We hire out towed sand and seed spreaders, and hirers overload them, hose them down and drop them off kerbs. We need a sealed 24 V DC worm gearmotor to turn the feed shaft, 5,000 a year for new machines and spares.

1. Output: 43 N m at 100 rpm and 58 N m in running peaks, both ways, from a motor giving 600 W at its shaft.
2. Duty: one hopper at full torque takes up to 12 minutes from cold. Light work at 15 N m goes on without a pause.
3. Supply: our two-wire H-bridge, limited to 41 A. Draw about 740 W at full load. The harness ends in two M8 ring lugs with rubber boots.
4. Machine side: a 25 mm feed shaft with an 8 mm key, entering from either side, 60 mm above the mounting plate. The plate has four M8 bolts, 80 mm apart along the motor and 70 mm across. Torque arms fit either side, on a 70 mm spigot and four M8 screws on an 85 mm circle; their faces are 87 mm apart.
5. The feed chain pulls with up to 2,500 N, 46 mm from the gearbox's middle plane.
6. Room: 390 mm long, 125 mm wide, 185 mm high. One fitter lifts it: 11 kg at most.
7. IP65, outdoors. It must stand 5 g jolts on the trailer.
8. Depots must change the motor alone without losing gearbox oil. The motor must also fit our spare gearboxes, which have the IEC 71 B14 face for a 14 mm shaft.
9. Works cost: 190 euros or less at this volume.
10. The maker is a mid-sized drive builder. It winds and assembles, mills, turns, hobs, and grinds round work. Its regular suppliers cover forgings, mouldings, pressings, castings in iron, bronze and light metals, extrusions, sintered parts, rubber, heat treatment and coating.

**Design reasoning**

**What the feed shaft asks for**

1. *Ratio 30:1, motor at 3,000 rpm.* 43 N m at 100 rpm is 450 W, so 600 W at the motor leaves room for a gearbox of about 76% efficiency. The motor then needs 43 / (30 × 0.76) = 1.9 N m, and 2.55 N m in peaks. A 1,500 rpm motor at 15:1 would waste less in the gears, but even at 85% it needs 3.4 N m. Its 70 mm armature stack would grow to about 124 mm and the unit from 351 to 405 mm, over the 390 mm allowed.

2. *Loads.* At the wheel's 37.7 mm pitch radius, 58 N m is 1,540 N, which the worm feels as thrust. The output bearings' centres are 30 mm either side of the middle, so the chain puts 2,500 × 76 / 60 = 3.2 kN on the nearer one, or up to 4 kN with the tooth forces at peak torque.

**Parting motor and gearbox**

3. *Two shafts, joined by a key.* Cutting the worm on the motor's shaft saves a bearing or two, but the thrust then enters the motor, and changing it opens the gearbox. So the worm has its own bearings and a 14.05 mm socket, in which the 14 mm motor shaft slides on a 5 mm key. Its end stops at least 4 mm short of the socket's floor, so no thrust crosses.

4. *A bell between them.* It adds 20 mm of length, carries the B14 face and holds the gearbox's input seal, so the oil stays in when the motor comes off. The motor bolts are 20 mm long with their heads and the gap behind the flange is 13 mm, so they go in before the bell is fitted. The gasket's 5.8 mm holes keep them there.

**Gears on 50 mm centres**

5. *One start, 30 teeth, module 2.5.* Two starts and 60 teeth have the same lead on these diameters, hence the same friction, with teeth half as thick. The chosen tooth is 3.8 mm thick at the pitch line: 1,540 N / (3.8 × 19 mm) = 21 MPa in shear.

6. *Hard worm, bronze only where it rubs.* The worm is case-hardened 16MnCr5, its flanks lapped to Ra 0.4 because the shop grinds only round work. A phosphor bronze rim is cast round a notched ductile iron hub; a solid bronze wheel would cost more for no gain.

7. *Output on two 6008 bearings.* The 8 mm keyway's corners reach a radius of 16.3 mm. A 40 mm journal leaves 3.7 mm of wall there; a 35 mm one would leave 1.2 mm. With 16.8 kN of dynamic rating, (16.8 / 4)³ gives 74 million turns, or 12,000 hours at 100 rpm.

8. *Housing open on one side.* The 82 mm wheel passes through an 86 mm opening. The other side is cast in one with the housing, which saves a joint and a seal.

**600 W inside 110 mm**

9. *Brushes, not electronics.* A brushless motor on a two-wire bridge needs its own controller in a sealed, hot case, which the 190 euros will not carry. Ferrite magnets serve the same aim.

10. *Four poles.* An estimated 1.19 mWb a pole returns through the tube in two halves: 0.6 mWb / (4 × 86 mm) = 1.7 T. Two poles would need an 8 mm wall, adding about 1.8 kg to 9.8 kg, over the limit.

11. *Winding.* Twenty slots with 9-turn coils give 360 conductors: 360 × 1.19 mWb / 2π = 0.068 N m per ampere. About 30.5 A gives 1.9 N m after losses. At 41 A there is 2.8 N m before losses, for the 2.55 needed.

12. *Magnet arcs of 60 degrees.* A 10 mm brush on the 40 mm commutator shorts a coil through 26.7 degrees. The 30 degrees between magnets contain that. A lug on the brush plate fits a notch in the tube and sets the angle.

**Water out, current in**

13. *Seals.* There are lip seals on both output ends, the worm and the motor shaft, and O-rings at the cover, the bell, both ends of the tube and the studs. A sponge gasket closes the B14 joint, and aluminium rings sit under the screws that pass through to the inside.

14. *Studs, not a cable tail.* A tail would be pulled and crushed in hire use. Two M8 brass studs take the lugs. Their hexagon heads sit in a phenolic block, so a spanner cannot turn them. Inside, copper links join the studs to the brushes. Two sleeved 4 mm² jumpers run round the rear bearing to the opposite links, and no cable crosses a moving joint.

**How the pieces are made**

- Housing, cover, bell and both shields: die-cast A380, powder coated. 5,000 a year carries the dies. They ask for draft, 0.5 mm of stock on machined faces and cored screw holes.
- Worm and C45 motor shaft: turned, hardened where they rub, ground on their seats.
- Hub: sand-cast and rough-turned, then finished after the bronze is poured. Rim: cast with its teeth, turned and hobbed.
- Tube: sawn from drawn steel, registers turned in both ends.
- Laminations, brass brush boxes, copper links and the aluminium rating plate: stamped, with slots and holes punched in the flat.
- Insulators (PA6-GF30), brush plate (PPS-GF40), terminal bushes (PBT) and end plate (ASA): injection moulded in even walls. The phenolic block is transfer moulded.
- Tie bolts and studs: cold headed, threads rolled.
- Slot liners, wedges, labels and gasket: die-cut. Brush springs: coiled from stainless wire.
- Bought: six ball bearings (two 6008, one 6005, two 6203, one 6201), seals, O-rings, circlips, shims, magnets, commutator, brushes, wire and standard screws.

**Assembly and service**

1. Set the back output bearing into the housing. Add the wheel with shims and front bearing, then the cover.
2. Pass the worm in 5.5 mm high, over the teeth, and lower it into mesh. While it is raised, its thread reaches 20.3 mm from the bore's axis, inside the cast bore's 20.6 mm. Fit bearings, shims, circlips, seals and end plate.
3. Fit the bell with its seal, gasket and motor bolts. Fill with 0.1 litre of oil, feet up, and plug.
4. Build the armature: stack, insulators, liners, commutator, winding, wedges, varnish, balance, bearings.
5. Fit studs and brush gear to the rear shield, with the brushes held back by wires. Add the armature, draw the wires, then add tube with magnets, front shield and tie bolts.
6. Slide the motor into the worm and draw up its four bolts from the side with a ring spanner. A motor change reverses this step; notches in the bell let it be prised off.

**Check against the brief**

- 43 and 58 N m running: to be tested; both rest on 76% efficiency.
- 100 rpm: missed. Estimates are 97 rpm warm and 92 cold. For 100 rpm cold the torque per ampere must fall by 8%, and 41 A would then give 0.92 × 2.8 = 2.6 N m before losses and 2.4 after, too little for the 58 N m peaks. Before release you must choose: will 92 to 97 rpm do, or can your bridge give 41 / 0.92 = 45 A, and about 800 W at full load? The armature for 100 rpm has still to be worked out, as eight turns in place of nine would take off 11%; the model keeps the present one.
- 600 W: missed by about 3% warm and 8% cold; 1.9 N m is 581 W at 2,920 rpm and 549 W at 2,760. The answer on speed settles this too.
- About 740 W drawn within 41 A: 30.5 A × 24 V = 732 W, to be tested.
- 12 minutes at full torque: to be tested. The motor's 150 W loss would warm its 6.5 kg by about 34 K on average; the armature runs hotter.
- 15 N m without a pause: to be tested; the estimate is 18 N m.
- Overloading by hirers: missed. The H-bridge's 41 A limit alone would let the motor burn. Before release the motor needs a thermal cut-out that stays open until the supply is switched off, lets one full hopper through, and is proven on a second and with the shaft jammed. Its type, place and trip point have to be worked out and tried: it must break 41 A both ways, and it cannot ride on the armature, which runs hottest. The model has no cut-out yet.
- Machine interfaces and B14 face: met. The 25 mm bore and its 8 mm keyway run right through, 60 mm up; the feet take M8 at 80 × 70 mm; both sides have the 70 mm spigot and M8 on 85 mm, 87 mm apart. The motor has a 70 mm spigot, M6 on 85 mm and a 14 × 30 mm shaft.
- Chain pull: to be tested on the housing and its feet; the output bearings' life is as above. The worm's 6005 governs: at 43 N m it carries 1,140 N of thrust, about 1.6 kN with the radial load, and (11.2 / 1.6)³ gives 343 million turns, or 2,000 hours at 2,920 rpm. You name no life, so we need your hours before release; more would take a larger bearing there.
- Room: met, 351 × 110.3 × 165 mm including studs and labels, within 390 × 125 × 185 mm.
- 11 kg: met at an estimated 9.8 kg.
- IP65: to be tested. The studs stand outside the sealed case and rely on the harness boots.
- 5 g jolts: to be tested. The 6.5 kg motor, about 110 mm out, puts 35 N m on the bell. Sideways its screws are 29.5 mm apart, so two carry about 600 N each.
- Motor change without oil loss: met, as the bell and its seal stay on the gearbox and the worm's socket is blind.
- 190 euros: not costed; it needs suppliers' prices and shop times before release. Brushes, ferrite, die castings and the thin bronze rim serve it.

Still open: from rest the worm's friction cuts the starting torque to about 35 N m, below the running rating, so a loaded feed shaft may not restart. What torque does yours need from rest? For 43 N m your bridge would have to give about 41 × 43 / 35 = 50 A.

Trade-offs to know: a second full hopper must wait until the unit has cooled. New brushes mean taking the motor off and opening it. The worm resists back-driving but is no brake.

design.py (build123d, millimetres) builds the pieces and their assembly, and ends with product, the parts list, where each made piece names the folder of its shop programs. Its other words: bodies: what moves as one, the first standing still; joins: how the copies of a body hold; joints: a tree, each at 0 in the pose drawn; couples: gears, screws, belts and cables; cables: drawn only; order: each copy with the way it comes from, and how far; show: about six seconds of the product at work; stands: false if it is held, hung or bolted down; mounted: what a wall, door or bench holds; yearly: how many are made in a year; spec: the ratings, loads, sizes and flows of such a product; drives: what moves each axis. Part 1 of 3:

FILE: design.py
"""IP65 DC worm gearmotor: a 24 V, 580 W permanent-magnet motor on a 50 mm worm reducer, 30:1.

x runs along the worm toward the motor, y along the hollow output, z up from the feet.
Round pieces are built about their own z axis; their outlines are lists of (radius, z).
"""
import functools
import math
from collections import namedtuple

from build123d import *


Thread = namedtuple("Thread", "d pitch core depth drilled")  # core: the tap drill
Bearing = namedtuple("Bearing", "bore outside width")
Seal = namedtuple("Seal", "shaft outside width")

# ---- General
STOCK = 0.5  # on the machined faces of die castings
DRAFT, BLEND = 1.5, 0.8
LEAD_IN = 0.7
DRILL_POINT = 140
SEAT_FIT = 0.01  # k6 journals
SPIGOT_PLAY = 0.04
SHIM_T, SEAL_RING_T = 0.5, 1

# ---- Bearings and seals
OUT_BEARING = Bearing(40, 68, 15)  # 6008
IN_BEARING = Bearing(25, 47, 12)  # 6005
SMALL_BEARING = Bearing(17, 40, 12)  # 6203, at the worm's far end and the motor's front
REAR_BEARING = Bearing(12, 32, 10)  # 6201, which abuts on the 17 commutator seat
OUT_SEAL = Seal(40, 55, 7)
IN_SEAL = Seal(25, 40, 7)
MOTOR_SEAL = Seal(17, 30, 7)
CAP_W = 7  # blind cap
BORE_CLIP_T, BORE_CLIP_GROOVE, BORE_CLIP_SLOT = 1.75, 42.5, 1.85  # DIN 472, 40
SHAFT_CLIP_T, SHAFT_CLIP_GROOVE, SHAFT_CLIP_SLOT = 1.2, 23.9, 1.3  # DIN 471, 25
WAVE_H = 1.7  # working height of the wave washer, 3.8 free
THICK_CORD, THIN_CORD = 2, 1.5  # O-rings
GROOVE_DEEP, GROOVE_WIDE = 0.8, 1.4  # of the cord: 20% squeeze, 70% fill

# ---- Housing
LENGTH, WIDTH, HEIGHT = 120, 85, 144
OUT_Z, CENTRES = 60, 50
WORM_Z = OUT_Z + CENTRES
RIM, PAD = 7, 33  # thickness and length of the corner pads
RAIL_Y, RAIL_BACK = 40, 3  # the rails between the pads stand back on both faces
DECK_Z = HEIGHT - RAIL_BACK
CHANNEL_Y, WEB_Y, DEEP_Y = 23.7, 27.8, 15  # inner and outer face of the webs; floor of the pockets beside the worm
LEDGE_Y, LEDGE_Z = 30.5, (109.6, 113)
DRUM_R, FLAT_X, FLAT_Z = 47, 47.5, (49, 81)
FIN_Y, FIN_CORNER = (-13.5, -4.5, 4.5, 13.5), (45.5, 14.5)
TROUGH_X, BLOCK_X = -53, 45.5  # the trough on top runs from the far wall to the block for the bell's screws
BLOCK_Y, BLOCK_TOP = 22.5, HEIGHT - 1
TROUGH_SIDE = [(24, DECK_Z), (14, 128)]  # (y, z) on the inner face of the walls that slope from the top rails to the worm's tube
TROUGH_WALL = [(26.2, 138), (17.5, 127)]  # and on their outer face
GUSSET_X, GUSSET_Y, GUSSET_T = (-31, -13.5, 13.5, 31), 10, 3
WINDOW_L, WINDOW_Y = 16, (14, 23.2)  # one in each sloping wall
MOUNT_D, MOUNT_X, MOUNT_Y = 8.5, 40, 35  # 80 x 70 pattern for M8 bolts
MOUNT_LOW, MOUNT_HIGH = OUT_Z - 40, OUT_Z + 64
EDGE_BREAK = 0.3  # on the cut edges of the pads, their holes and their slots
BOLT_RELIEF_Y = MOUNT_Y - 9  # at the lower bolts the web stands back for an ISO 7089 washer and a socket
BOLT_RELIEF = [(33, 0), (LENGTH / 2, 0), (LENGTH / 2, MOUNT_LOW + 8), (43, MOUNT_LOW + 8, 2), (33, 18, 2)]
FAR_X, INPUT_X = RAIL_BACK - LENGTH / 2, LENGTH / 2
TUBE_OUTLINE = [(25.2, FAR_X), (25.9, -30), (25.9, 28), (28.4, 31), (27.7, INPUT_X + STOCK)]
CORNER_POCKETS = {  # (x, z) on the front and the back, where the web gives way to the worm's tube
    -1: [[(-37.3, 91), (-47.5, 91), (-47.5, 100.5), (-52, 100.5), (-52, 111), (-27, 111), (-27, 100.5)], [(37.3, 91), (52, 91), (52, 111), (27, 111), (27, 100.5)]],
    1: [[(-27, 100.5), (-52, 100.5), (-52, 111), (-27, 111)]]}
PLUG_Z, PLUG_SPOT = 8.5, 15  # the oil plug is under the drum, between the feet
PLUG_THREAD = Thread(10, 1, 9, 12.5, 14.5)

# ---- Output sides, measured from the middle plane
COVER_SEAT, SCREW_SEAT, SIDE_FACE, HUB_END = 28.5, 35.5, 43.5, 46
OPENING_D, OPENING_END = 86, 21.5
OUT_BEARING_AT = 22.5
OUT_SHOULDER = OUT_BEARING_AT + OUT_BEARING.width
OUT_SEAL_AT = 45
CHAMBER_FLOOR = 23.5
BOSS_D, LUG_D = 81, 14.6
SIDE_SPIGOT_D, SIDE_PCD = 70, 85  # the frame's standard face for output flanges and torque arms
SIDE_THREAD = Thread(8, 1.25, 6.8, 10, 12)
COVER_R, COVER_FLAT, COVER_TOP, COVER_EDGE = 56.5, 50.5, 49, 31.5
COVER_PCD, COVER_ANGLES, COVER_HOLE, COVER_SPOT = 98, (30, 150, 240, 300), 9, 14
COVER_THREAD = Thread(8, 1.25, 6.8, 12, 16.5)
COVER_GROOVE_AT, COVER_POCKET_TO, COVER_RIB_ANGLE = 24, 30.5, 11
COVER_POCKET_R, COVER_POCKET_W, COVER_POCKET_DRAFT = 38.1, 2.8, 2.7

# ---- Gearing
MODULE, TEETH, PRESSURE_ANGLE, BACKLASH = 2.5, 30, 20, 0.15  # normal module
LEAD_ANGLE = 5.83  # one right-hand start
LEAD = math.pi * MODULE / math.cos(math.radians(LEAD_ANGLE))
WHEEL_PITCH_R = LEAD * TEETH / (2 * math.pi)
WORM_PITCH_R = CENTRES - WHEEL_PITCH_R
WORM_TIP_R, WORM_ROOT_R = WORM_PITCH_R + MODULE, WORM_PITCH_R - 1.25 * MODULE
WORM_GAP_ROOT = LEAD / 2 - 2.5 * MODULE * math.tan(math.radians(PRESSURE_ANGLE))
WHEEL_R, WHEEL_W = 41, 20
THROAT_R, HOB_R = WORM_PITCH_R - MODULE, WORM_TIP_R + 0.25 * MODULE  # the wheel's tips and roots, about the worm's axis
THREAD_HALF, NECK_HALF, NECK_R = 15, 31, 9
FAR_SHOULDER, IN_SHOULDER, WORM_END = -35, 39, 76.5
FAR_BEARING_AT = FAR_SHOULDER - SMALL_BEARING.width
FAR_SEAT_D = SMALL_BEARING.outside - 0.02  # 40 N7
BORE_CLIP_AT = FAR_BEARING_AT - SHIM_T
SHAFT_CLIP_AT = IN_SHOULDER + IN_BEARING.width
SOCKET_END, SOCKET_RELIEF, SOCKET_DRILL, SOCKET_PLAY = 46, 3.5, 13, 0.05  # 14 E7
HUB_BORE, HUB_KEY_W, HUB_KEY_TO = 25, 8, 15.8  # 25 H8 with a DIN 6885 keyway, 28.3 over the bore
HUB_BODY_D, COLLAR_D, COLLAR_W, NOTCH_D, NOTCHES = 48, 56, 12, 8, 6

# ---- Bell, measured from the housing's input face; its motor side is IEC 71 B14
BELL_D, BELL_L, BELL_T = 105, 20, 7
B14_SPIGOT_D, B14_SPIGOT_L, B14_PCD, B14_HOLE = 70, 2.5, 85, 6.6
B14_SHAFT_D, B14_SHAFT_L, B14_CHAMFER = 14, 30, 0.3
KEY_W, KEY_L, KEY_SEAT, KEY_TO = 5, 20, 3, 9.3  # DIN 6885 A 5 x 5 x 20
BELL_NOSE = SHAFT_CLIP_AT + SHIM_T - INPUT_X
BELL_PCD, BELL_ANGLES, BELL_SCREW_SEAT, BELL_COUNTERBORE = 59, (60, 120, 240, 300), 10.3, 10.5
BELL_THREAD = Thread(6, 1, 5, 10, 11.6)
BELL_RECESS, BELL_GROOVE_AT, IN_SEAL_SHOULDER = 17, -4.5, 1.5
GASKET_D, GASKET_BORE, GASKET_T, GASKET_ROOM = 100, 73.5, 1.5, 1  # foam, squeezed by a third when the flanges meet
GASKET_HOLE = 5.8  # keeps the motor bolts in the bell until they are started
PRY_W, PRY_DEEP = 11, 2.5

# ---- End plate and rating plate
END_PCD, END_T, END_HALF, END_TOP, END_R, EAR_R = 55, 2.5, 24, 33, 25, 5
END_THREAD = Thread(3, 0.5, 2.5, 6.5, 8)
END_HOLE, END_SINK = 3.4, 6.8
RATING_W, RATING_H, RATING_T, RATING_Z = 44, 27, 0.5, 63.5

# ---- Motor, measured from its flange face
MOTOR_X = INPUT_X + BELL_L
MOTOR_D, MOTOR_L, TUBE_WALL = 110, 187, 4
FRONT_L, REAR_L = 16, 14
FLANGE_L = 12.5  # the front shield has the bell's diameter for this length
TUBE_L = MOTOR_L - FRONT_L - REAR_L
REGISTER_D, REGISTER_L, SHIELD_ROOM_R, SHIELD_T = 104, 6, 48.5, 4
FRONT_BEARING_AT, MOTOR_SEAL_AT, SHIELD_LIP_D = 9, 1, 22
B14_THREAD = Thread(6, 1, 5, 12, 14)
TIE_R, TIE_HOLE, TIE_COUNTERBORE, TIE_SEAT, TIE_L = 43.5, 5.5, 9.2, 16, 160
TIE_THREAD = Thread(5, 0.8, 4.2, 12, 14.5)
TIE_SHANK, TIE_THREAD_L, TIE_HEAD_D, TIE_HEAD_H, TIE_KEY, TIE_SOCKET = 4.48, 20, 8.5, 5, 4, 2.8  # the shank stays at the rolling diameter
CLOCK_R, CLOCK_D = 48.8, 6  # notch in the tube that sets the brushes to the magnets
POLES, MAGNET_L, MAGNET_ARC, AIR_GAP, GLUE_LINE = 4, 86, 60, 0.7, 0.05  # a coil's sides stay between the magnets while a brush shorts it
ROTOR_D, ROTOR_BORE, SHEET_T, SHEETS, STACK_AT = 80, 18, 0.5, 140, 46
STACK_L, SHEET_BORE = SHEETS * SHEET_T, ROTOR_BORE - 0.02
SHAFT_COLLAR_D = 22  # from the front bearing to the stack, which is pressed against it
DIMPLE_D, DIMPLE_H, DIMPLE_R, PEG_L = 3, 0.25, 17, 2  # four dimples interlock the sheets; two holes take the insulators' pegs
SLOTS, TOOTH_W, SLOT_ROOT, SLOT_TOP_R, SLOT_MOUTH = 20, 4.2, 1.6, 38, 2.5  # SLOT_ROOT: the radius of a slot's round bottom
WEDGE_W, WEDGE_T = 6, 0.8
INSULATOR_T, INSULATOR_L = 1.5, 18
INSULATOR_BLEND = INSULATOR_T / 2  # at the sleeve's root; the bore's mouth is rounded with one wall more
LINER_T, LINER_L = 0.25, STACK_L + 6
OVERHANG = 16  # of the winding beyond the stack
COMMUTATOR_D, COMMUTATOR_AT, COMMUTATOR_L, RISER_D, RISER_L, BAR_ROOT_R, MICA = 40, 138, 28, 46, 4, 16, 0.8

# ---- Brush gear and terminals, measured inward from the motor's rear face
REAR_BEARING_AT = 6
PLATE_AT, PLATE_T, PLATE_D, PLATE_BORE, PLATE_SCREW_R = REAR_L + REGISTER_L, 2.5, 101, 43, 41.5
PLATE_THREAD = Thread(4, 0.7, 3.3, 9, 11)
BRUSH_W, BRUSH_H, BRUSH_L, BRUSH_PLAY, BRUSH_POCKET = 10, 16, 18, 0.3, 3
BOX_T, BOX_BEND, BOX_FROM, BOX_TO, BOX_BACK, BOX_HALF, BOX_TAB_W = 0.6, 0.6, 22, 45.5, 47.5, 13.2, 8
BRAID_D, BRAID_AT, BRAID_SLOT = 2.2, 32, 3  # 24 A each
BRAID_SIDE, BRAID_HOLE = 16, 3  # where it passes the plate, beside its box
HOLD_D, HOLD_AT, HOLD_LIFT = 1.5, 23.8, 5.5  # a wire through these holes holds the brush back while the armature goes in
RIVET_D, RIVET_HOLE, RIVET_AT, RIVET_SIDE = 2.5, 2.6, 32, 9.3
LINK_T, LINK_W, LINK_EYE_D, LINK_HOLE = 1, 7.8, 10, 5.3
JUMPER_D, JUMPER_AT, TONGUE_W = 3.6, 26, 6  # 4 mm2, sleeved in silicone
SPRING_D, SPRING_WIRE, SPRING_COILS, SPRING_FREE = 8, 0.6, 8, 28  # 5.4 N on a new brush
SPRING_AT = COMMUTATOR_D / 2 + BRUSH_L - BRUSH_POCKET
SPRING_L = BOX_BACK - SPRING_AT
STUD_D, STUD_PITCH, STUD_L, STUD_THREAD_L, STUD_HEAD_AF, STUD_HEAD_H = 8, 1.25, 35, 21, 13, 6  # M8, for the host's ring lugs
STUD_LAND_D, STUD_LEAD_ANGLE, STUD_LEAD_ROUND = 9, 15, 2  # the O-ring clears the thread, and rides up a cone onto this land
STUD_SIDE, STUD_LOW, STUD_WALL = 12, 37, 6
STUD_HOLE = STUD_LAND_D + 2 * GROOVE_DEEP * THICK_CORD
STUD_THREAD = Thread(5, 0.8, 4.2, 8.5, 10)  # in its head, for the link's screw
BUSH_D, BUSH_T, BUSH_SLEEVE = 15, 3, 1.5
TERMINAL_W, TERMINAL_FLOOR, TERMINAL_R, POCKET_PLAY = 20, 5, SHIELD_ROOM_R - 0.8, 0.2  # the terminal block
STUD_AT = STUD_WALL + TERMINAL_FLOOR
STUD_TOP = PLATE_AT - LINK_T - STUD_AT
WASHER_T, LOCK_WASHER_T, NUT_H = 1.6, 2, 6.8

# ---- Labels: length, width round the tube, place along the motor, angle above the near side
FILM_T, LABEL_CORNER = 0.3, 3
MOTOR_LABEL = (79, 39, 98.5, 15)
SEAL_LABEL = (35, 36, 99, 60)


def polar(radius, angle):
    return radius * math.cos(math.radians(angle)), radius * math.sin(math.radians(angle))


def turn_point(point, angle):
    return tuple(Vector(point).rotate(Axis.Z, angle))[:2]


def lean(depth, angle=DRAFT):
    return depth * math.tan(math.radians(angle))


DIAGONALS = (45, 135, 225, 315)
SIDE_HOLES = [polar(SIDE_PCD / 2, a) for a in DIAGONALS]
COVER_HOLES = [polar(COVER_PCD / 2, a) for a in COVER_ANGLES]
B14_HOLES = [polar(B14_PCD / 2, a) for a in DIAGONALS]
BELL_HOLES = [polar(BELL_PCD / 2, a) for a in BELL_ANGLES]
END_HOLES = [polar(END_PCD / 2, a) for a in (90, 210, 330)]
TIE_HOLES = [(TIE_R, 0), (-TIE_R, 0)]
PLATE_HOLES = [(0, PLATE_SCREW_R)]
STUD_HOLES = [(-STUD_SIDE, -STUD_LOW), (STUD_SIDE, -STUD_LOW)]
RIVET_HOLES = [turn_point((RIVET_AT, side * RIVET_SIDE), a) for a in DIAGONALS for side in (-1, 1)]
LINK_SIDES = (1, -1, 1, -1)  # every other link lies turned over, so that the two lower ones reach their studs
LINK_EYE = turn_point(STUD_HOLES[0], -DIAGONALS[2])
BRAID_HOLES = [turn_point((BRAID_AT, -side * BRAID_SIDE), a) for a, side in zip(DIAGONALS, LINK_SIDES)]
DIMPLES = [polar(DIMPLE_R, a) for a in DIAGONALS]
PEG_HOLES = [(DIMPLE_R, 0), (-DIMPLE_R, 0)]

# Planes on the two axes; each has its y upward.
FRONT = Plane((0, 0, OUT_Z), x_dir=(1, 0, 0), z_dir=(0, -1, 0))
BACK = Plane((0, 0, OUT_Z), x_dir=(-1, 0, 0), z_dir=(0, 1, 0))
INPUT = Plane((0, 0, WORM_Z), x_dir=(0, 1, 0), z_dir=(1, 0, 0))
FAR = Plane((0, 0, WORM_Z), x_dir=(0, -1, 0), z_dir=(-1, 0, 0))
MOTOR = INPUT.offset(MOTOR_X)
REAR = FAR.offset(-MOTOR_X - MOTOR_L)
UNDER = Plane((0, 0, PLUG_Z), x_dir=(1, 0, 0), z_dir=(0, 0, -1))
ON_FLOOR = (Align.CENTER, Align.CENTER, Align.MIN)
HANGING = (Align.CENTER, Align.CENTER, Align.MAX)


def sketch(points, plane=Plane.XY):
    """A closed outline; a third number rounds that corner."""
    with BuildSketch(plane) as outline:
        with BuildLine():
            Polyline(*[p[:2] for p in points], close=True)
        make_face()
        for x, y, radius in (p for p in points if len(p) == 3):
            fillet(outline.vertices().sort_by_distance((x, y, 0))[0], radius)
    return outline.sketch


def both_sides(half):
    """An outline from its half on +x."""
    return [*half, *[(-p[0], *p[1:]) for p in reversed(half)]]


def turned(points, plane=Plane.XY):
    """An outline of (radius, z), revolved about the plane's normal."""
    with BuildPart() as body:
        revolve(sketch(points, Plane.XZ), Axis.Z)
    return body.part.moved(plane.location)


def solid_round(points, plane=Plane.XY):
    """The same, filled to the axis."""
    return turned([(0, points[0][1]), *points, (0, points[-1][1])], plane)


def tapping(thread):
    """A tapped hole that goes down from z = 0."""
    point = lean(thread.core / 2, 90 - DRILL_POINT / 2)
    return turned([(0, 0), (thread.d / 2, 0), (thread.d / 2, -thread.depth), (thread.core / 2, -thread.depth), (thread.core / 2, -thread.drilled), (0, -thread.drilled - point)])


def blind_core(r, depth):
    """A tapered pin that cores a hole down from a face at z = 0."""
    return solid_round([(r, STOCK), (r - lean(depth, 2.5), -depth)])


def core_pin(thread, deeper=0):
    """The pin that cores a hole for the tap drill."""
    return blind_core(thread.core / 2 - 0.3, min(thread.drilled - 1, 3 * thread.core - 2) + deeper)


def ring_groove(radius, start, cord):
    """Outline of an O-ring's groove in a spigot, toward +z."""
    root, end = radius - GROOVE_DEEP * cord, start + GROOVE_WIDE * cord
    return [(radius - SPIGOT_PLAY / 2, start), (root, start), (root, end), (radius - SPIGOT_PLAY / 2, end)]


# ======================================================================== Reducer
BORE_CORE = [(OUT_BEARING.outside / 2 - 0.3, CHAMBER_FLOOR), (OUT_BEARING.outside / 2 - 0.7, OUT_SHOULDER - STOCK, BLEND), (OUT_SEAL.outside / 2 - 0.3, OUT_SHOULDER - STOCK), (OUT_SEAL.outside / 2 - 0.6, HUB_END + STOCK)]
CHAMBER_CORE = [(OPENING_D / 2 - 0.3, -COVER_SEAT - STOCK), (OPENING_D / 2 - 1.3, CHAMBER_FLOOR, 2), *BORE_CORE]
INPUT_CORE = [(20.6, FAR_SHOULDER + 1), (21.9, IN_SHOULDER + STOCK), (IN_BEARING.outside / 2 - 0.7, IN_SHOULDER + STOCK), (IN_BEARING.outside / 2 - 0.3, INPUT_X + STOCK)]
FAR_CORE = [(SMALL_BEARING.outside / 2 - 0.3, FAR_X), (SMALL_BEARING.outside / 2 - 0.75, FAR_SHOULDER + 1)]
SIDE_SPIGOT = [(SIDE_SPIGOT_D / 2 - SPIGOT_PLAY / 2, SIDE_FACE), (SIDE_SPIGOT_D / 2 - SPIGOT_PLAY / 2, HUB_END - LEAD_IN), (SIDE_SPIGOT_D / 2 - SPIGOT_PLAY / 2 - LEAD_IN, HUB_END)]
OUT_BORE = [(OUT_BEARING.outside / 2, OUT_SHOULDER), (OUT_SEAL.outside / 2, OUT_SHOULDER), (OUT_SEAL.outside / 2, HUB_END - LEAD_IN), (OUT_SEAL.outside / 2 + LEAD_IN, HUB_END)]


def side_boss(foot):
    """The ring, lugs and spigot of an output side as cast, rising from z = foot."""
    top, spigot = SIDE_FACE + STOCK, SIDE_SPIGOT_D / 2 + STOCK
    with BuildPart() as boss:
        add(solid_round([(BOSS_D / 2 + lean(top - foot, 3), foot), (BOSS_D / 2, top), (spigot + 0.1, top, BLEND), (spigot, HUB_END + STOCK)]))
        with Locations(*[(x, y, foot) for x, y in SIDE_HOLES]):
            Cone(LUG_D / 2 + lean(top - foot, 2), LUG_D / 2, top - foot, align=ON_FLOOR)
    return boss.part


def side_cuts():
    """What is machined off an output side: face, spigot and the four flange threads."""
    with BuildPart() as cuts:
        add(turned([(COVER_FLAT, SIDE_FACE), *SIDE_SPIGOT, (0, HUB_END), (0, HUB_END + 1), (COVER_FLAT, HUB_END + 1)]))
        with Locations(*[(x, y, SIDE_FACE) for x, y in SIDE_HOLES]):
            add(tapping(SIDE_THREAD))
    return cuts.part


def side_pocket(side):
    """The pocket inside one side frame: down to the web, and deeper beside the worm."""
    mouth = Plane((0, side * WIDTH / 2, HEIGHT / 2), x_dir=(side, 0, 0), z_dir=(0, -side, 0))
    with BuildPart() as pocket:
        with BuildSketch(mouth):
            RectangleRounded(LENGTH - 2 * RIM, HEIGHT - 2 * RIM, 1.5)
        extrude(amount=WIDTH / 2 - DEEP_Y, taper=DRAFT)
        with BuildPart(mode=Mode.PRIVATE) as web:
            with Locations((0, 0, LEDGE_Z[1] - 1)):
                Box(LENGTH, 2 * WEB_Y, HEIGHT, align=HANGING)
            relief = extrude(sketch(BOLT_RELIEF, Plane.XZ.offset(-side * WEB_Y)), amount=WEB_Y - BOLT_RELIEF_Y, dir=(0, -side, 0), taper=10, mode=Mode.SUBTRACT)
            mirror(relief, Plane.YZ, mode=Mode.SUBTRACT)
        add(web.part, mode=Mode.SUBTRACT)
        extrude(sketch(both_sides(TROUGH_WALL), Plane.YZ), amount=LENGTH / 2, both=True, mode=Mode.SUBTRACT)
        for outline in CORNER_POCKETS[side]:
            corner = sketch(outline, Plane.XZ.offset(-side * WEB_Y))
            extrude(corner, amount=10.5, dir=(0, -side, 0), taper=3)
    return pocket.part


def drafted_block(plane, width, height, depth, radius=1.5):
    """A block whose free face lies in the plane and that widens toward its root, behind it."""
    grow = lean(depth, 2.5)
    with BuildPart() as block:
        with BuildSketch(plane.offset(-depth)):
            RectangleRounded(width + 2 * grow, height + 2 * grow, radius + grow)
        extrude(amount=depth, taper=2.5)
    return block.part


def top_trough():
    """The hollow between the top rails, with four gussets and a window on each side."""
    deck, depth = Plane.XY.offset(DECK_Z), DECK_Z - TROUGH_SIDE[1][1]
    slant = lean(depth, 3)
    with BuildPart() as trough:
        extrude(sketch([(TROUGH_X, DECK_Z), (TROUGH_X + slant, DECK_Z - depth), (BLOCK_X - slant, DECK_Z - depth), (BLOCK_X, DECK_Z)], Plane.XZ), amount=WIDTH, both=True)
        extrude(sketch(both_sides(TROUGH_SIDE), Plane.YZ), amount=LENGTH, both=True, mode=Mode.INTERSECT)
        add(drafted_block(deck.shift_origin((TROUGH_X, 0, DECK_Z)), 12, 6.5, depth, 2), mode=Mode.SUBTRACT)  # behind the end plate's top screw
        for side in (-1, 1):
            for x in GUSSET_X:
                add(drafted_block(deck.shift_origin((x, side * (GUSSET_Y + 10), DECK_Z)), GUSSET_T, 20, depth, 1), mode=Mode.SUBTRACT)
            with BuildSketch(deck):
                with Locations((0, side * sum(WINDOW_Y) / 2)):
                    RectangleRounded(WINDOW_L, WINDOW_Y[1] - WINDOW_Y[0], 1.5)
            extrude(amount=-depth - 2, taper=3)
    return trough.part


def housing_pins():
    """The pins that core screw holes and thick places, by the way in which they are drawn."""
    x, z = COVER_HOLES[0]
    return {
        "-Y": [FRONT.offset(COVER_SEAT) * Pos(p) * core_pin(COVER_THREAD, 1) for p in COVER_HOLES],
        "+Y": [BACK.offset(WEB_Y) * Pos(-x, z) * blind_core(3.4, 16), BACK.offset(WEB_Y) * Pos(-37, 37) * blind_core(2.5, 4.5), *[BACK.offset(SIDE_FACE) * Pos(p) * core_pin(SIDE_THREAD, 7) for p in SIDE_HOLES]],
        "+X": [*[INPUT.offset(INPUT_X) * Pos(p) * core_pin(BELL_THREAD) for p in BELL_HOLES], *[INPUT.offset(INPUT_X) * Pos(y, 28) * blind_core(2.3, 12.5) for y in (-6.5, 6.5)]],
        "-Z": [UNDER * blind_core(PLUG_THREAD.core / 2 - 0.3, 7.5)]}


@functools.cache
def housing_casting():
    half, top = LENGTH / 2, HEIGHT + STOCK
    with BuildPart() as casting:
        # two side frames with corner pads, and the wheel's drum between them
        with BuildSketch(Plane.XZ):
            with Locations((0, HEIGHT / 2)):
                RectangleRounded(LENGTH + 2 * STOCK, HEIGHT + 2 * STOCK, 4)
        extrude(amount=WIDTH / 2, both=True)
        fillet(casting.faces().filter_by(Axis.Y).edges(), 2)
        add(turned([(DRUM_R, -CHANNEL_Y, 1.5), (DRUM_R + 65, -CHANNEL_Y - lean(65)), (DRUM_R + 65, CHANNEL_Y + lean(65)), (DRUM_R, CHANNEL_Y, 1.5)], FRONT), mode=Mode.SUBTRACT)

        # the four rails of each frame stand back from the pads, and are grooved
        rails = [(Plane((0, 0, z), z_dir=(0, 0, way), x_dir=(1, 0, 0)), half - PAD) for z, way in ((DECK_Z, 1), (RAIL_BACK, -1))]
        rails += [(Plane((way * (half - RAIL_BACK), 0, HEIGHT / 2), z_dir=(way, 0, 0), x_dir=(0, 0, 1)), HEIGHT / 2 - PAD) for way in (1, -1)]
        for rail, run in rails:
            across = Plane(rail.origin, x_dir=rail.x_dir, z_dir=-rail.y_dir)
            extrude(sketch([(-run - 1, 4), (1 - run, 0), (run - 1, 0), (run + 1, 4)], across), amount=WIDTH, both=True, mode=Mode.SUBTRACT)
            for side in (-1, 1):
                extrude(sketch([(-run - 1, side * (RAIL_Y + 3)), (1 - run, side * RAIL_Y), (run - 1, side * RAIL_Y), (run + 1, side * (RAIL_Y + 3))], rail), amount=RIM + 1, both=True, mode=Mode.SUBTRACT)
                with BuildSketch(rail):
                    with Locations((0, side * 32)):
                        RectangleRounded(2 * run - 4, 8, 2)
                extrude(amount=-1.2, taper=45, mode=Mode.SUBTRACT)

        # the head round the worm, the flats of the end channels and the bosses behind the screws
        with Locations(((FAR_X + INPUT_X + STOCK) / 2, 0, DECK_Z)):
            Box(INPUT_X + STOCK - FAR_X, 52, DECK_Z - LEDGE_Z[1] + 1.5, align=HANGING)
        for way, end in ((-1, FLAT_Z[1]), (1, FLAT_Z[1] - 8)):
            add(drafted_block(Plane((way * FLAT_X, 0, (FLAT_Z[0] + end) / 2), x_dir=(0, 1, 0), z_dir=(way, 0, 0)), 52, end - FLAT_Z[0], 8))
        for x, z in COVER_HOLES:
            if z > 0:
                add(drafted_block(Plane((math.copysign(abs(x) + 7, x), -16, OUT_Z + z + 3), x_dir=(0, 1, 0), z_dir=(x, 0, 0)), 20, 19, 17, 3))
            else:
                add(drafted_block(Plane((x, -15.5, OUT_Z + z - 6.5), x_dir=(1, 0, 0), z_dir=(0, 0, -1)), 13, 21, 17, 3))
        with Locations(*[INPUT.offset(36) * Pos(y, z) for y, z in BELL_HOLES if z < 0]):
            Cone(6 + lean(24), 6, INPUT_X + STOCK - 36, align=ON_FLOOR)
        with Locations(*[FAR.offset(24) * Pos(y, z) for y, z in END_HOLES[1:]]):
            Cone(3.8 + lean(-FAR_X - 24), 3.8, -FAR_X - 24, align=ON_FLOOR)
        for way, z, height, depth in ((1, 100.5, 17, 28), (1, WORM_Z + BELL_HOLES[-1][1], 8, 20), (-1, 102.5, 13, 32)):  # webs that tie tube and bosses to the frames
            for side in (-1, 1):
                add(drafted_block(Plane((way * (-FAR_X - 0.5), side * 22.5, z), x_dir=(0, 1, 0), z_dir=(way, 0, 0)), 7, height, depth, 1))

        # cooling fins round the lower corners, the oil plug's boss between them, and the trough on top
        with BuildPart(mode=Mode.PRIVATE) as fins:
            for y in FIN_Y:
                add(turned([(DRUM_R - 1, y - 1.7), (DRUM_R + 19, y - 1.1), (DRUM_R + 19, y + 1.1), (DRUM_R - 1, y + 1.7)], FRONT))
            x, z = FIN_CORNER
            extrude(sketch([(-x, z, 3), (x, z, 3), (FLAT_X - 0.3, FLAT_Z[0] + 1), (0.3 - FLAT_X, FLAT_Z[0] + 1)], Plane.XZ), amount=20, both=True, mode=Mode.INTERSECT)
        add(fins.part)
        with Locations((0, 0, PLUG_Z - STOCK)):
            Cone(9.2, 9.6, 7.5, align=ON_FLOOR)
        add(top_trough(), mode=Mode.SUBTRACT)

        # side pockets, and what stands in them
        for side in (-1, 1):
            add(side_pocket(side), mode=Mode.SUBTRACT)
        add(solid_round(TUBE_OUTLINE, INPUT))
        low, high = LEDGE_Z
        extrude(sketch([(-LEDGE_Y, low), (-24, low - 0.4), (24, low - 0.4), (LEDGE_Y, low), (LEDGE_Y, high - 0.6, 1), (24, high + 0.8), (-24, high + 0.8), (-LEDGE_Y, high - 0.6, 1)], Plane.YZ), amount=half - RIM + 1, both=True)
        extrude(sketch([(BLOCK_X, 0), (BLOCK_X + 1, -BLOCK_Y, 1.5), (INPUT_X + STOCK, -BLOCK_Y), (INPUT_X + STOCK, BLOCK_Y), (BLOCK_X + 1, BLOCK_Y, 1.5)], Plane.XY.offset(WORM_Z + 10)), amount=BLOCK_TOP - WORM_Z - 10, dir=(0, 0, 1))
        with BuildSketch(FRONT.offset(WEB_Y)):  # the land that the cover sits on
            Circle(DRUM_R + 0.5)
            with Locations(*COVER_HOLES):
                Circle(6.5)
        extrude(amount=COVER_SEAT + STOCK - WEB_Y)
        add(side_boss(WEB_Y).moved(BACK.location))  # the back is cast in one with the housing

        # cores
        add([solid_round(CHAMBER_CORE, BACK), solid_round(INPUT_CORE, INPUT), solid_round(FAR_CORE, INPUT)], mode=Mode.SUBTRACT)
        add([pin for pins in housing_pins().values() for pin in pins], mode=Mode.SUBTRACT)
    return casting.part


def square_edges(pad):
    """What the face mill leaves sharp on a pad: its edge along the channel, its step to the rail, and the top of the bell's block."""
    middle = Vector(0, 0, HEIGHT / 2)
    along = pad.normal_at().cross(Vector(0, 1, 0))
    across = pad.edges().filter_by(Axis.Y)
    channel = [edge for edge in pad.edges().filter_by(GeomType.HYPERBOLA) if edge.length > PAD / 2]
    return [*channel, *across.group_by(lambda edge: round(abs((edge.center() - middle).dot(along)), 1))[0], *[edge for edge in across if edge.length > PAD]]


def make_housing():
    opening, seat, near, far = OPENING_D / 2, OUT_BEARING.outside / 2, IN_BEARING.outside / 2, FAR_SEAT_D / 2
    with BuildPart() as housing:
        add(housing_casting())
        Box(LENGTH, 2 * WIDTH, HEIGHT, align=ON_FLOOR, mode=Mode.INTERSECT)  # the pads are milled on all four sides
        pads = [pad for axis in (Axis.X, Axis.Z) for end in (0, -1) for pad in housing.faces().filter_by(axis).group_by(axis)[end]]
        chamfer([edge for pad in pads for edge in square_edges(pad)], EDGE_BREAK)
        # output axis
        with Locations(FRONT.offset(COVER_SEAT)):
            Box(2 * COVER_FLAT, 2 * COVER_TOP, 1, align=ON_FLOOR, mode=Mode.SUBTRACT)
        add(solid_round([(opening, OPENING_END), (opening, COVER_SEAT - LEAD_IN), (opening + LEAD_IN, COVER_SEAT)], FRONT), mode=Mode.SUBTRACT)
        add(solid_round([(seat + LEAD_IN, CHAMBER_FLOOR), (seat, CHAMBER_FLOOR + LEAD_IN), *OUT_BORE], BACK), mode=Mode.SUBTRACT)
        add(side_cuts().moved(BACK.location), mode=Mode.SUBTRACT)
        with Locations(*[FRONT.offset(COVER_SEAT) * Pos(p) for p in COVER_HOLES]):
            add(tapping(COVER_THREAD), mode=Mode.SUBTRACT)
        # worm axis
        add(solid_round([(near, IN_SHOULDER), (near, INPUT_X - LEAD_IN), (near + LEAD_IN, INPUT_X)], INPUT), mode=Mode.SUBTRACT)
        groove = [(far, BORE_CLIP_AT - BORE_CLIP_SLOT), (BORE_CLIP_GROOVE / 2, BORE_CLIP_AT - BORE_CLIP_SLOT), (BORE_CLIP_GROOVE / 2, BORE_CLIP_AT), (far, BORE_CLIP_AT)]
        add(solid_round([(far + LEAD_IN, FAR_X), (far, FAR_X + LEAD_IN), *groove, (far, FAR_SHOULDER + 2)], INPUT), mode=Mode.SUBTRACT)
        with Locations(*[INPUT.offset(INPUT_X) * Pos(p) for p in BELL_HOLES]):
            add(tapping(BELL_THREAD), mode=Mode.SUBTRACT)
        with Locations(*[FAR.offset(-FAR_X) * Pos(p) for p in END_HOLES]):
            add(tapping(END_THREAD), mode=Mode.SUBTRACT)
        # oil plug
        with Locations(UNDER):
            Cylinder(PLUG_SPOT / 2, RIM, align=ON_FLOOR, mode=Mode.SUBTRACT)
            add(tapping(PLUG_THREAD), mode=Mode.SUBTRACT)
        # holes in the upper pads, open slots in the lower ones, and the chamfers at their mouths
        broken = MOUNT_D + 2 * EDGE_BREAK
        for d, depth, taper in ((MOUNT_D, RIM + 1, 0), (broken, 2 * EDGE_BREAK, 45)):
            for way in (-1, 1):
                with BuildSketch(Plane((way * LENGTH / 2, 0, 0), x_dir=(0, -way, 0), z_dir=(-way, 0, 0))):
                    with Locations((-MOUNT_Y, MOUNT_HIGH), (MOUNT_Y, MOUNT_HIGH)):
                        Circle(d / 2)
                    with Locations((-MOUNT_Y - 5, MOUNT_LOW), (MOUNT_Y + 5, MOUNT_LOW)):
                        SlotCenterToCenter(10, d)
                extrude(amount=depth, taper=taper, mode=Mode.SUBTRACT)
            with BuildSketch(Plane((0, 0, HEIGHT), x_dir=(1, 0, 0), z_dir=(0, 0, -1))):
                with GridLocations(2 * MOUNT_X, 2 * MOUNT_Y, 2, 2):
                    Circle(d / 2)
            extrude(amount=depth, taper=taper, mode=Mode.SUBTRACT)
            with BuildSketch():
                with GridLocations(2 * MOUNT_X, 2 * MOUNT_Y + 10, 2, 2):
                    SlotCenterToCenter(10, d, rotation=90)
            extrude(amount=depth, taper=taper, mode=Mode.SUBTRACT)
        for side in (FRONT, BACK):  # where the slots open on the two frames
            with BuildSketch(Plane(side.offset(WIDTH / 2).origin, x_dir=-side.x_dir, z_dir=-side.z_dir)):
                with Locations(*[(way * (LENGTH - RIM) / 2, MOUNT_LOW - OUT_Z) for way in (-1, 1)]):
                    Rectangle(RIM + 4, broken)
                with Locations(*[(way * MOUNT_X, RIM / 2 - OUT_Z) for way in (-1, 1)]):
                    Rectangle(broken, RIM + 4)
            extrude(amount=2 * EDGE_BREAK, taper=45, mode=Mode.SUBTRACT)
    return housing.part


COVER_SPIGOT = [(OPENING_D / 2 - SPIGOT_PLAY / 2 - LEAD_IN, OUT_BEARING_AT), (OPENING_D / 2 - SPIGOT_PLAY / 2, OUT_BEARING_AT + LEAD_IN), *ring_groove(OPENING_D / 2, COVER_GROOVE_AT, THICK_CORD), (OPENING_D / 2 - SPIGOT_PLAY / 2, COVER_SEAT)]
COVER_BORE = [(OUT_BEARING.outside / 2 + LEAD_IN, OUT_BEARING_AT), (OUT_BEARING.outside / 2, OUT_BEARING_AT + LEAD_IN), *OUT_BORE]


@functools.cache
def cover_casting():
    under, nose = COVER_SEAT - STOCK, OUT_BEARING_AT - STOCK
    with BuildPart() as casting:
        add(solid_round([(COVER_R, under), (COVER_R - 0.2, COVER_EDGE, 1), (BOSS_D / 2 + 1, SCREW_SEAT - 0.5, 4), (BOSS_D / 2 - 0.2, SIDE_FACE - 1)]))
        with BuildSketch(Plane.XY.offset(under)):  # flats that clear the frame and the ledge
            with Locations((0, (COVER_TOP - COVER_FLAT) / 2)):
                Rectangle(2 * COVER_FLAT, COVER_TOP + COVER_FLAT)
        extrude(amount=HUB_END - under, taper=3, mode=Mode.INTERSECT)
        add(solid_round([(OPENING_D / 2 + 0.4, nose), (OPENING_D / 2 + 0.6, under)]))
        with Locations(*[(x, y, under) for x, y in COVER_HOLES]):
            Cone(COVER_SPOT / 2 - 0.1, COVER_SPOT / 2 - 0.4, SCREW_SEAT + STOCK - under, align=ON_FLOOR)
        add(side_boss(COVER_SEAT + 1))
        with Locations(*[(x, y, SIDE_FACE) for x, y in SIDE_HOLES]):
            add(core_pin(SIDE_THREAD), mode=Mode.SUBTRACT)
        with BuildPart(mode=Mode.PRIVATE) as pocket:  # between bearing seat and spigot, with a rib under each flange thread
            with BuildSketch(Plane.XY.offset(nose)):
                ends = math.degrees(COVER_POCKET_W / 2 / COVER_POCKET_R)
                SlotArc(Edge.make_circle(COVER_POCKET_R, start_angle=ends, end_angle=90 - COVER_RIB_ANGLE - ends), COVER_POCKET_W)
            extrude(amount=COVER_POCKET_TO - nose, taper=COVER_POCKET_DRAFT)
            fillet(pocket.faces().sort_by(Axis.Z)[-1].edges(), BLEND)
        with PolarLocations(0, len(DIAGONALS), start_angle=DIAGONALS[0] + COVER_RIB_ANGLE / 2):
            add(pocket.part, mode=Mode.SUBTRACT)
        add(solid_round([(OUT_BEARING.outside / 2 - 0.25, nose), *BORE_CORE[1:]]), mode=Mode.SUBTRACT)
        with Locations(*[(x, y, under) for x, y in COVER_HOLES]):
            Cone(COVER_HOLE / 2 - 0.3, COVER_HOLE / 2 - 0.7, SCREW_SEAT + STOCK - under, align=ON_FLOOR, mode=Mode.SUBTRACT)
    return casting.part


def make_output_cover():
    with BuildPart() as cover:
        add(cover_casting())
        add(turned([(0, OUT_BEARING_AT), *COVER_SPIGOT, (COVER_R + 1, COVER_SEAT), (COVER_R + 1, 0), (0, 0)]), mode=Mode.SUBTRACT)
        add([solid_round(COVER_BORE), side_cuts()], mode=Mode.SUBTRACT)
        with Locations(*[(x, y, SCREW_SEAT) for x, y in COVER_HOLES]):
            Cylinder(COVER_SPOT / 2, 10, align=ON_FLOOR, mode=Mode.SUBTRACT)
            Cylinder(COVER_HOLE / 2, 20, mode=Mode.SUBTRACT)
    return cover.part


BELL_SPIGOT = [(IN_BEARING.outside / 2 - SPIGOT_PLAY / 2 - LEAD_IN, BELL_NOSE), (IN_BEARING.outside / 2 - SPIGOT_PLAY / 2, BELL_NOSE + LEAD_IN), *ring_groove(IN_BEARING.outside / 2, BELL_GROOVE_AT, THIN_CORD), (IN_BEARING.outside / 2 - SPIGOT_PLAY / 2, 0)]
BELL_BORE = [(IN_SEAL.outside / 2 + LEAD_IN, BELL_NOSE), (IN_SEAL.outside / 2, BELL_NOSE + LEAD_IN), (IN_SEAL.outside / 2, IN_SEAL_SHOULDER)]
BELL_FACE = [(B14_SPIGOT_D / 2, BELL_RECESS), (B14_SPIGOT_D / 2, BELL_L - B14_CHAMFER), (B14_SPIGOT_D / 2 + B14_CHAMFER, BELL_L)]
GASKET_BED = (GASKET_BORE / 2 - 0.25, GASKET_D / 2 + 0.4)  # cast between two lands, on which the motor's flange sits
BELL_LIP_R, BELL_LIP_TOP = 17, 4.5  # behind the seal


@functools.cache
def bell_casting():
    back, face, nose, rim, seal = BELL_L - BELL_T, BELL_L + STOCK, BELL_NOSE - STOCK, BELL_D / 2, IN_SEAL.outside / 2
    outside = [(IN_BEARING.outside / 2 + 0.3, nose), (IN_BEARING.outside / 2 + 0.6, -STOCK, BLEND), (28, -STOCK), (29.5, back, 2), (rim - 0.2, back, 1), (rim, face)]
    inside = [(B14_SPIGOT_D / 2 - 0.4, face), (B14_SPIGOT_D / 2 - 0.6, BELL_RECESS + STOCK, BLEND), (23.3, BELL_RECESS + STOCK), (22.6, BELL_LIP_TOP, 1.5), (BELL_LIP_R + 0.15, BELL_LIP_TOP), (BELL_LIP_R, IN_SEAL_SHOULDER - STOCK), (seal - 0.6, IN_SEAL_SHOULDER - STOCK, BLEND), (seal - 0.3, nose)]
    with BuildPart() as casting:
        add(solid_round(outside))
        with Locations(*[(x, y, -STOCK) for x, y in BELL_HOLES]):
            Cone(6, 7.8, back + STOCK, align=ON_FLOOR)
        add(solid_round(inside), mode=Mode.SUBTRACT)
        (near, far), floor = GASKET_BED, BELL_L - GASKET_ROOM
        add(turned([(near - 0.2, face), (near, floor), (far, floor), (far + 0.2, face)]), mode=Mode.SUBTRACT)
        with Locations(*BELL_HOLES):
            add(solid_round([(B14_HOLE / 2 - 0.75, -STOCK), (B14_HOLE / 2 - 0.3, BELL_SCREW_SEAT + STOCK), (BELL_COUNTERBORE / 2 - 0.7, BELL_SCREW_SEAT + STOCK), (BELL_COUNTERBORE / 2 - 0.3, face)]), mode=Mode.SUBTRACT)
        with Locations((-rim, 0, BELL_L - PRY_DEEP), (rim, 0, BELL_L - PRY_DEEP)):  # notches to prise the motor off
            Box(BELL_D - GASKET_D, PRY_W, BELL_T, align=ON_FLOOR, mode=Mode.SUBTRACT)
    return casting.part


def make_bell():
    with BuildPart() as bell:
        add(bell_casting())
        add(turned([(0, BELL_NOSE), *BELL_SPIGOT, (BELL_D / 2, 0), (BELL_D / 2, BELL_NOSE - 1), (0, BELL_NOSE - 1)]), mode=Mode.SUBTRACT)
        add([solid_round(BELL_BORE), solid_round([*BELL_FACE, (BELL_D, BELL_L), (BELL_D, BELL_L + 1)])], mode=Mode.SUBTRACT)
        with Locations(*[(x, y, BELL_SCREW_SEAT) for x, y in BELL_HOLES]):
            Cylinder(BELL_COUNTERBORE / 2, BELL_L, align=ON_FLOOR, mode=Mode.SUBTRACT)
            Cylinder(B14_HOLE / 2, BELL_L, align=HANGING, mode=Mode.SUBTRACT)
        with Locations(*[(x, y, BELL_L) for x, y in B14_HOLES]):
            Cylinder(B14_HOLE / 2, BELL_T, align=HANGING, mode=Mode.SUBTRACT)
    return bell.part


def make_end_plate():
    with BuildPart() as plate:
        with BuildSketch() as outline:
            Circle(END_R)
            Rectangle(2 * END_HALF, 2 * END_R, mode=Mode.INTERSECT)
            ear_y = END_HOLES[1][1]
            with Locations((0, (END_TOP + ear_y) / 2)):
                Rectangle(2 * END_HALF, END_TOP - ear_y)
            with Locations(*END_HOLES[1:]):
                Circle(EAR_R)
            fillet(outline.vertices().filter_by_position(Axis.Y, -END_R, ear_y - 1), 8)
            fillet(outline.vertices().group_by(Axis.Y)[-1], 1)
        extrude(amount=END_T)
        with Locations(*[(x, y, END_T) for x, y in END_HOLES]):
            CounterSinkHole(END_HOLE / 2, END_SINK / 2, counter_sink_angle=90)
    return plate.part


def make_rating_plate():
    with BuildPart() as plate:
        with BuildSketch():
            RectangleRounded(RATING_W, RATING_H, 1)
        extrude(amount=RATING_T)
    return plate.part


def make_motor_gasket():
    with BuildPart() as gasket:
        with BuildSketch():
            Circle(GASKET_D / 2)
            Circle(GASKET_BORE / 2, mode=Mode.SUBTRACT)
            with Locations(*B14_HOLES):
                Circle(GASKET_HOLE / 2, mode=Mode.SUBTRACT)
        extrude(amount=GASKET_T)
    return gasket.part


FAR_JOURNAL_R, IN_JOURNAL_R = (SMALL_BEARING.bore + SEAT_FIT) / 2, (IN_BEARING.bore + SEAT_FIT) / 2
FAR_COLLAR_R, SOCKET_R = 11, (B14_SHAFT_D + SOCKET_PLAY) / 2
WORM_BLANK = [
    (FAR_JOURNAL_R - LEAD_IN, FAR_BEARING_AT), (FAR_JOURNAL_R, FAR_BEARING_AT + LEAD_IN), (FAR_JOURNAL_R, FAR_SHOULDER), (FAR_COLLAR_R, FAR_SHOULDER),
    (FAR_COLLAR_R, -NECK_HALF), (NECK_R, -NECK_HALF), (NECK_R, -THREAD_HALF - 3), (WORM_TIP_R - 3, -THREAD_HALF - 3), (WORM_TIP_R, -THREAD_HALF),
    (WORM_TIP_R, THREAD_HALF), (WORM_TIP_R - 3, THREAD_HALF + 3), (NECK_R, THREAD_HALF + 3), (NECK_R, NECK_HALF), (WORM_TIP_R, NECK_HALF), (WORM_TIP_R, IN_SHOULDER),
    (IN_JOURNAL_R, IN_SHOULDER), (IN_JOURNAL_R, SHAFT_CLIP_AT), (SHAFT_CLIP_GROOVE / 2, SHAFT_CLIP_AT), (SHAFT_CLIP_GROOVE / 2, SHAFT_CLIP_AT + SHAFT_CLIP_SLOT),
    (IN_JOURNAL_R, SHAFT_CLIP_AT + SHAFT_CLIP_SLOT), (IN_JOURNAL_R, WORM_END - 2.5), (IN_JOURNAL_R - 1, WORM_END)]
SOCKET_RELIEF_R = KEY_TO + 0.5  # chip room for the broach


def make_worm():
    """The hardened flanks are lapped and polished to Ra 0.4 in place of being ground, as the shop grinds only rounds"""
    reach = WORM_TIP_R + 0.5
    half = WORM_GAP_ROOT / 2 + lean(reach - WORM_ROOT_R, PRESSURE_ANGLE)
    with BuildPart() as gap:  # one turn of the thread's gap, which faces the wheel at z = 0
        with BuildLine():
            Helix(LEAD, LEAD, WORM_PITCH_R)
        sweep(sketch([(WORM_ROOT_R, -WORM_GAP_ROOT / 2), (reach, -half), (reach, half), (WORM_ROOT_R, WORM_GAP_ROOT / 2)], Plane.XZ), is_frenet=True)
    with BuildPart() as worm:
        add(solid_round(WORM_BLANK))
        for turn in range(-3, 3):
            add(Pos(0, 0, turn * LEAD) * Rot(0, 0, -90) * gap.part, mode=Mode.SUBTRACT)
        relief = [(0, SOCKET_END - 1 - lean(SOCKET_DRILL / 2, 90 - DRILL_POINT / 2)), (SOCKET_DRILL / 2, SOCKET_END - 1), (SOCKET_DRILL / 2, SOCKET_END), (SOCKET_RELIEF_R, SOCKET_END), (SOCKET_RELIEF_R, SOCKET_END + SOCKET_RELIEF), (SOCKET_R, SOCKET_END + SOCKET_RELIEF)]
        add(turned([*relief, (SOCKET_R, WORM_END - LEAD_IN), (SOCKET_R + LEAD_IN, WORM_END), (0, WORM_END)]), mode=Mode.SUBTRACT)
        with Locations((KEY_TO / 2, 0, WORM_END)):
            Box(KEY_TO, KEY_W, WORM_END - SOCKET_END - 1, align=HANGING, mode=Mode.SUBTRACT)
    return worm.part


HUB_R, HUB_SHOULDER = (OUT_BEARING.bore + SEAT_FIT) / 2, OUT_BEARING_AT - SHIM_T
HUB_HALF = [(COLLAR_D / 2, COLLAR_W / 2), (HUB_BODY_D / 2, COLLAR_W / 2, 0.4), (HUB_BODY_D / 2, HUB_SHOULDER), (HUB_R, HUB_SHOULDER), (HUB_R, HUB_END - LEAD_IN), (HUB_R - LEAD_IN, HUB_END)]
NOTCH_HOLES = [polar(COLLAR_D / 2 + 1, 360 / NOTCHES * (k + 0.5)) for k in range(NOTCHES)]


@functools.cache
def make_hub():
    half = [*HUB_HALF, (HUB_BORE / 2 + LEAD_IN, HUB_END), (HUB_BORE / 2, HUB_END - LEAD_IN)]
    with BuildPart() as hub:
        add(turned([*half, *[(p[0], -p[1], *p[2:]) for p in reversed(half)]]))
        with Locations(*NOTCH_HOLES):  # the bronze runs into these, and so carries the torque
            Cylinder(NOTCH_D / 2, COLLAR_W, mode=Mode.SUBTRACT)
        with Locations((HUB_KEY_TO / 2, 0)):
            Box(HUB_KEY_TO, HUB_KEY_W, 2 * HUB_END, mode=Mode.SUBTRACT)
    return hub.part


RIM_HALF = [(WHEEL_R, WHEEL_W / 2 - 3), (WHEEL_R - 4, WHEEL_W / 2), (HUB_BODY_D / 2, WHEEL_W / 2)]

def flank_angle(z, r, side):
    """How far the worm opens a gap to one side, at radius r and z from the middle plane: there its thread is a rack that rolls on the pitch circle."""
    low, high = CENTRES - r, math.sqrt(HOB_R**2 - z**2)
    angles = []
    for k in range(101):
        h = low + (high - low) * k / 100  # from the worm's axis toward the wheel
        half = LEAD / 4 + BACKLASH / 2 - lean(math.hypot(h, z) - WORM_PITCH_R, PRESSURE_ANGLE)
        along = half + side * LEAD * math.atan2(z, h) / math.tau
        x = math.sqrt(max(r**2 - (CENTRES - h)**2, 0))
        angles.append(along / WHEEL_PITCH_R + abs(math.asin(x / r) - x / WHEEL_PITCH_R))
    return side * math.degrees(max(angles))


def gap_section(z):
    root, top, steps = CENTRES - math.sqrt(HOB_R**2 - z**2), WHEEL_R + 0.7, range(8)
    radii = [root + (top - root) * (k / steps[-1]) ** 1.5 for k in steps]
    left, right = ([(*polar(r, 180 / TEETH + flank_angle(z, r, side)), z) for r in radii] for side in (-1, 1))
    flanks = [Edge.make_spline(points, parameters=list(steps)) for points in (left, right)]
    return Face(Wire([flanks[0], Edge.make_line(left[-1], right[-1]), flanks[1], Edge.make_line(right[0], left[0])]))


def toothed_ring(half, throat):
    """A ring with a hollow of this radius round the worm, and the gaps that the worm sweeps in it; a tooth stands on +x."""
    with BuildPart() as gap:
        loft([gap_section((WHEEL_W / 2 + 1) * k / 5) for k in range(-5, 6)])
    with BuildPart() as ring:
        revolve(sketch([*half, *[(r, -z) for r, z in reversed(half)]], Plane.XZ), Axis.Z)
        Torus(CENTRES, throat, mode=Mode.SUBTRACT)
        with PolarLocations(0, TEETH):
            add(gap.part, mode=Mode.SUBTRACT)
    return ring.part


def make_wheel_rim():
    """An enveloping wheel: its flanks wrap the worm and bear on it along lines, with about 300 MPa at the rated torque."""
    with BuildPart() as rim:
        add(toothed_ring(RIM_HALF, THROAT_R))
        add(make_hub(), mode=Mode.SUBTRACT)
    return rim.part


# ======================================================================== Motor
SHIELD_R, TUBE_BORE_R = MOTOR_D / 2, MOTOR_D / 2 - TUBE_WALL
FRONT_RIM = [(BELL_D / 2 - 0.3, 0), (BELL_D / 2, 0.3), (BELL_D / 2, FLANGE_L), (SHIELD_R - 0.5, FLANGE_L), (SHIELD_R, FLANGE_L + 0.5)]
REAR_RIM = [(SHIELD_R - 1, 0), (SHIELD_R, 1)]


def shield_register(length):
    """The end of a shield that meets the tube: the shoulder, and the register with its O-ring groove."""
    r, end = (REGISTER_D - SPIGOT_PLAY) / 2, length + REGISTER_L
    return [(SHIELD_R, length - 0.3), (SHIELD_R - 0.3, length), (r, length), *ring_groove(REGISTER_D / 2, length + 1.5, THIN_CORD), (r, end - LEAD_IN), (r - LEAD_IN, end)]


def shield_cup(length, rim):
    """The shell of an end shield as cast; rim: its outside, from the outer face on."""
    end = length + REGISTER_L + STOCK
    outside = [*rim, (SHIELD_R + 0.7, length + STOCK), (REGISTER_D / 2 + 0.6, length + STOCK, BLEND), (REGISTER_D / 2 + 0.3, end)]
    return turned([(0, -STOCK), *outside, (SHIELD_ROOM_R + 0.2, end), (SHIELD_ROOM_R - 0.4, SHIELD_T, 1.5), (0, SHIELD_T)])


def shield_rib(height):
    with BuildPart() as rib:
        extrude(sketch([(-1.7, SHIELD_T - 1), (1.7, SHIELD_T - 1), (1.2, height), (-1.2, height)], Plane.YZ.offset(18)), amount=SHIELD_ROOM_R - 17, dir=(1, 0, 0))
    return rib.part


def shield_post(radius, top, tied=0):
    """A boss on the shield's floor; tied: how far it runs on toward +x, into the wall."""
    foot = radius + lean(top - SHIELD_T + 1)
    with BuildPart() as post:
        with BuildSketch(Plane.XY.offset(SHIELD_T - 1)):
            Circle(foot)
            if tied:
                x, y = polar(foot, 54)
                end = y - lean(tied - x, 36)
                Polygon((0, 0), (x, -y), (tied, -end), (tied, end), (x, y), align=None)
        extrude(amount=top - SHIELD_T + 1, taper=DRAFT)
    return post.part


FRONT_BOSS_TOP = FRONT_BEARING_AT + SMALL_BEARING.width
FRONT_BORE = [(MOTOR_SEAL.outside / 2, MOTOR_SEAL_AT), (MOTOR_SEAL.outside / 2, FRONT_BEARING_AT - LEAD_IN), (MOTOR_SEAL.outside / 2 + LEAD_IN, FRONT_BEARING_AT), (SMALL_BEARING.outside / 2, FRONT_BEARING_AT), (SMALL_BEARING.outside / 2, FRONT_BOSS_TOP - LEAD_IN), (SMALL_BEARING.outside / 2 + LEAD_IN, FRONT_BOSS_TOP)]
FRONT_FACE = [((B14_SPIGOT_D - SPIGOT_PLAY) / 2 - B14_CHAMFER, -B14_SPIGOT_L), ((B14_SPIGOT_D - SPIGOT_PLAY) / 2, B14_CHAMFER - B14_SPIGOT_L), ((B14_SPIGOT_D - SPIGOT_PLAY) / 2, 0)]


@functools.cache
def front_shield_casting():
    nose, seal, seat = -B14_SPIGOT_L - STOCK, MOTOR_SEAL.outside / 2, SMALL_BEARING.outside / 2
    with BuildPart() as casting:
        with Locations(*TIE_HOLES):
            add(shield_post(7.5, TIE_SEAT + 4))
        Cylinder(SHIELD_ROOM_R + 2, 2 * FRONT_L, align=ON_FLOOR, mode=Mode.INTERSECT)
        add(shield_cup(FRONT_L, [(BELL_D / 2 + 0.3, -STOCK), (BELL_D / 2 + 0.65, FLANGE_L - STOCK, BLEND), (SHIELD_R + 0.55, FLANGE_L - STOCK)]))
        add(turned([(B14_SPIGOT_D / 2 + 0.4, nose), (B14_SPIGOT_D / 2 + 0.5, -STOCK), (B14_SPIGOT_D / 2 - 4.5, -STOCK), (B14_SPIGOT_D / 2 - 4, nose)]))
        add(turned([(seal + 3, -STOCK), (B14_SPIGOT_D / 2 - 4.5, -STOCK), (B14_SPIGOT_D / 2 - 4.7, 0.8), (seal + 3.2, 0.8)]), mode=Mode.SUBTRACT)
        add(solid_round([(seal + 2, 0.5 - B14_SPIGOT_L), (seal + 3.2, 0.8), (seat + 4.6, SHIELD_T - 1), (seat + 4, FRONT_BOSS_TOP)]))
        with PolarLocations(0, 8, start_angle=22.5):
            add(shield_rib(FRONT_L - 3))
        with PolarLocations(B14_PCD / 2, 4, start_angle=DIAGONALS[0]):
            add(shield_post(6, B14_THREAD.drilled + 4, 7.5))
        add(solid_round([(SHIELD_LIP_D / 2, nose), (SHIELD_LIP_D / 2 + 0.2, MOTOR_SEAL_AT + STOCK), (seal - 0.6, MOTOR_SEAL_AT + STOCK, BLEND), (seal - 0.3, FRONT_BEARING_AT + STOCK), (seat - 0.7, FRONT_BEARING_AT + STOCK, BLEND), (seat - 0.3, FRONT_BOSS_TOP)]), mode=Mode.SUBTRACT)
        with Locations(*[Pos(p) * Rot(180, 0, 0) for p in B14_HOLES]):
            add(core_pin(B14_THREAD), mode=Mode.SUBTRACT)
        with Locations(*TIE_HOLES):
            add(solid_round([(TIE_COUNTERBORE / 2 - 0.3, -STOCK), (TIE_COUNTERBORE / 2 - 0.7, TIE_SEAT - STOCK)]), mode=Mode.SUBTRACT)
    return casting.part


def make_front_shield():
    with BuildPart() as shield:
        add(front_shield_casting())
        add(solid_round([*FRONT_FACE, *FRONT_RIM, *shield_register(FRONT_L)]), mode=Mode.INTERSECT)
        add(solid_round(FRONT_BORE), mode=Mode.SUBTRACT)
        with Locations(*[Pos(p) * Rot(180, 0, 0) for p in B14_HOLES]):
            add(tapping(B14_THREAD), mode=Mode.SUBTRACT)
        with Locations(*TIE_HOLES):
            Cylinder(TIE_COUNTERBORE / 2, TIE_SEAT, align=ON_FLOOR, mode=Mode.SUBTRACT)
            Cylinder(TIE_HOLE / 2, FRONT_L + REGISTER_L, align=ON_FLOOR, mode=Mode.SUBTRACT)
    return shield.part
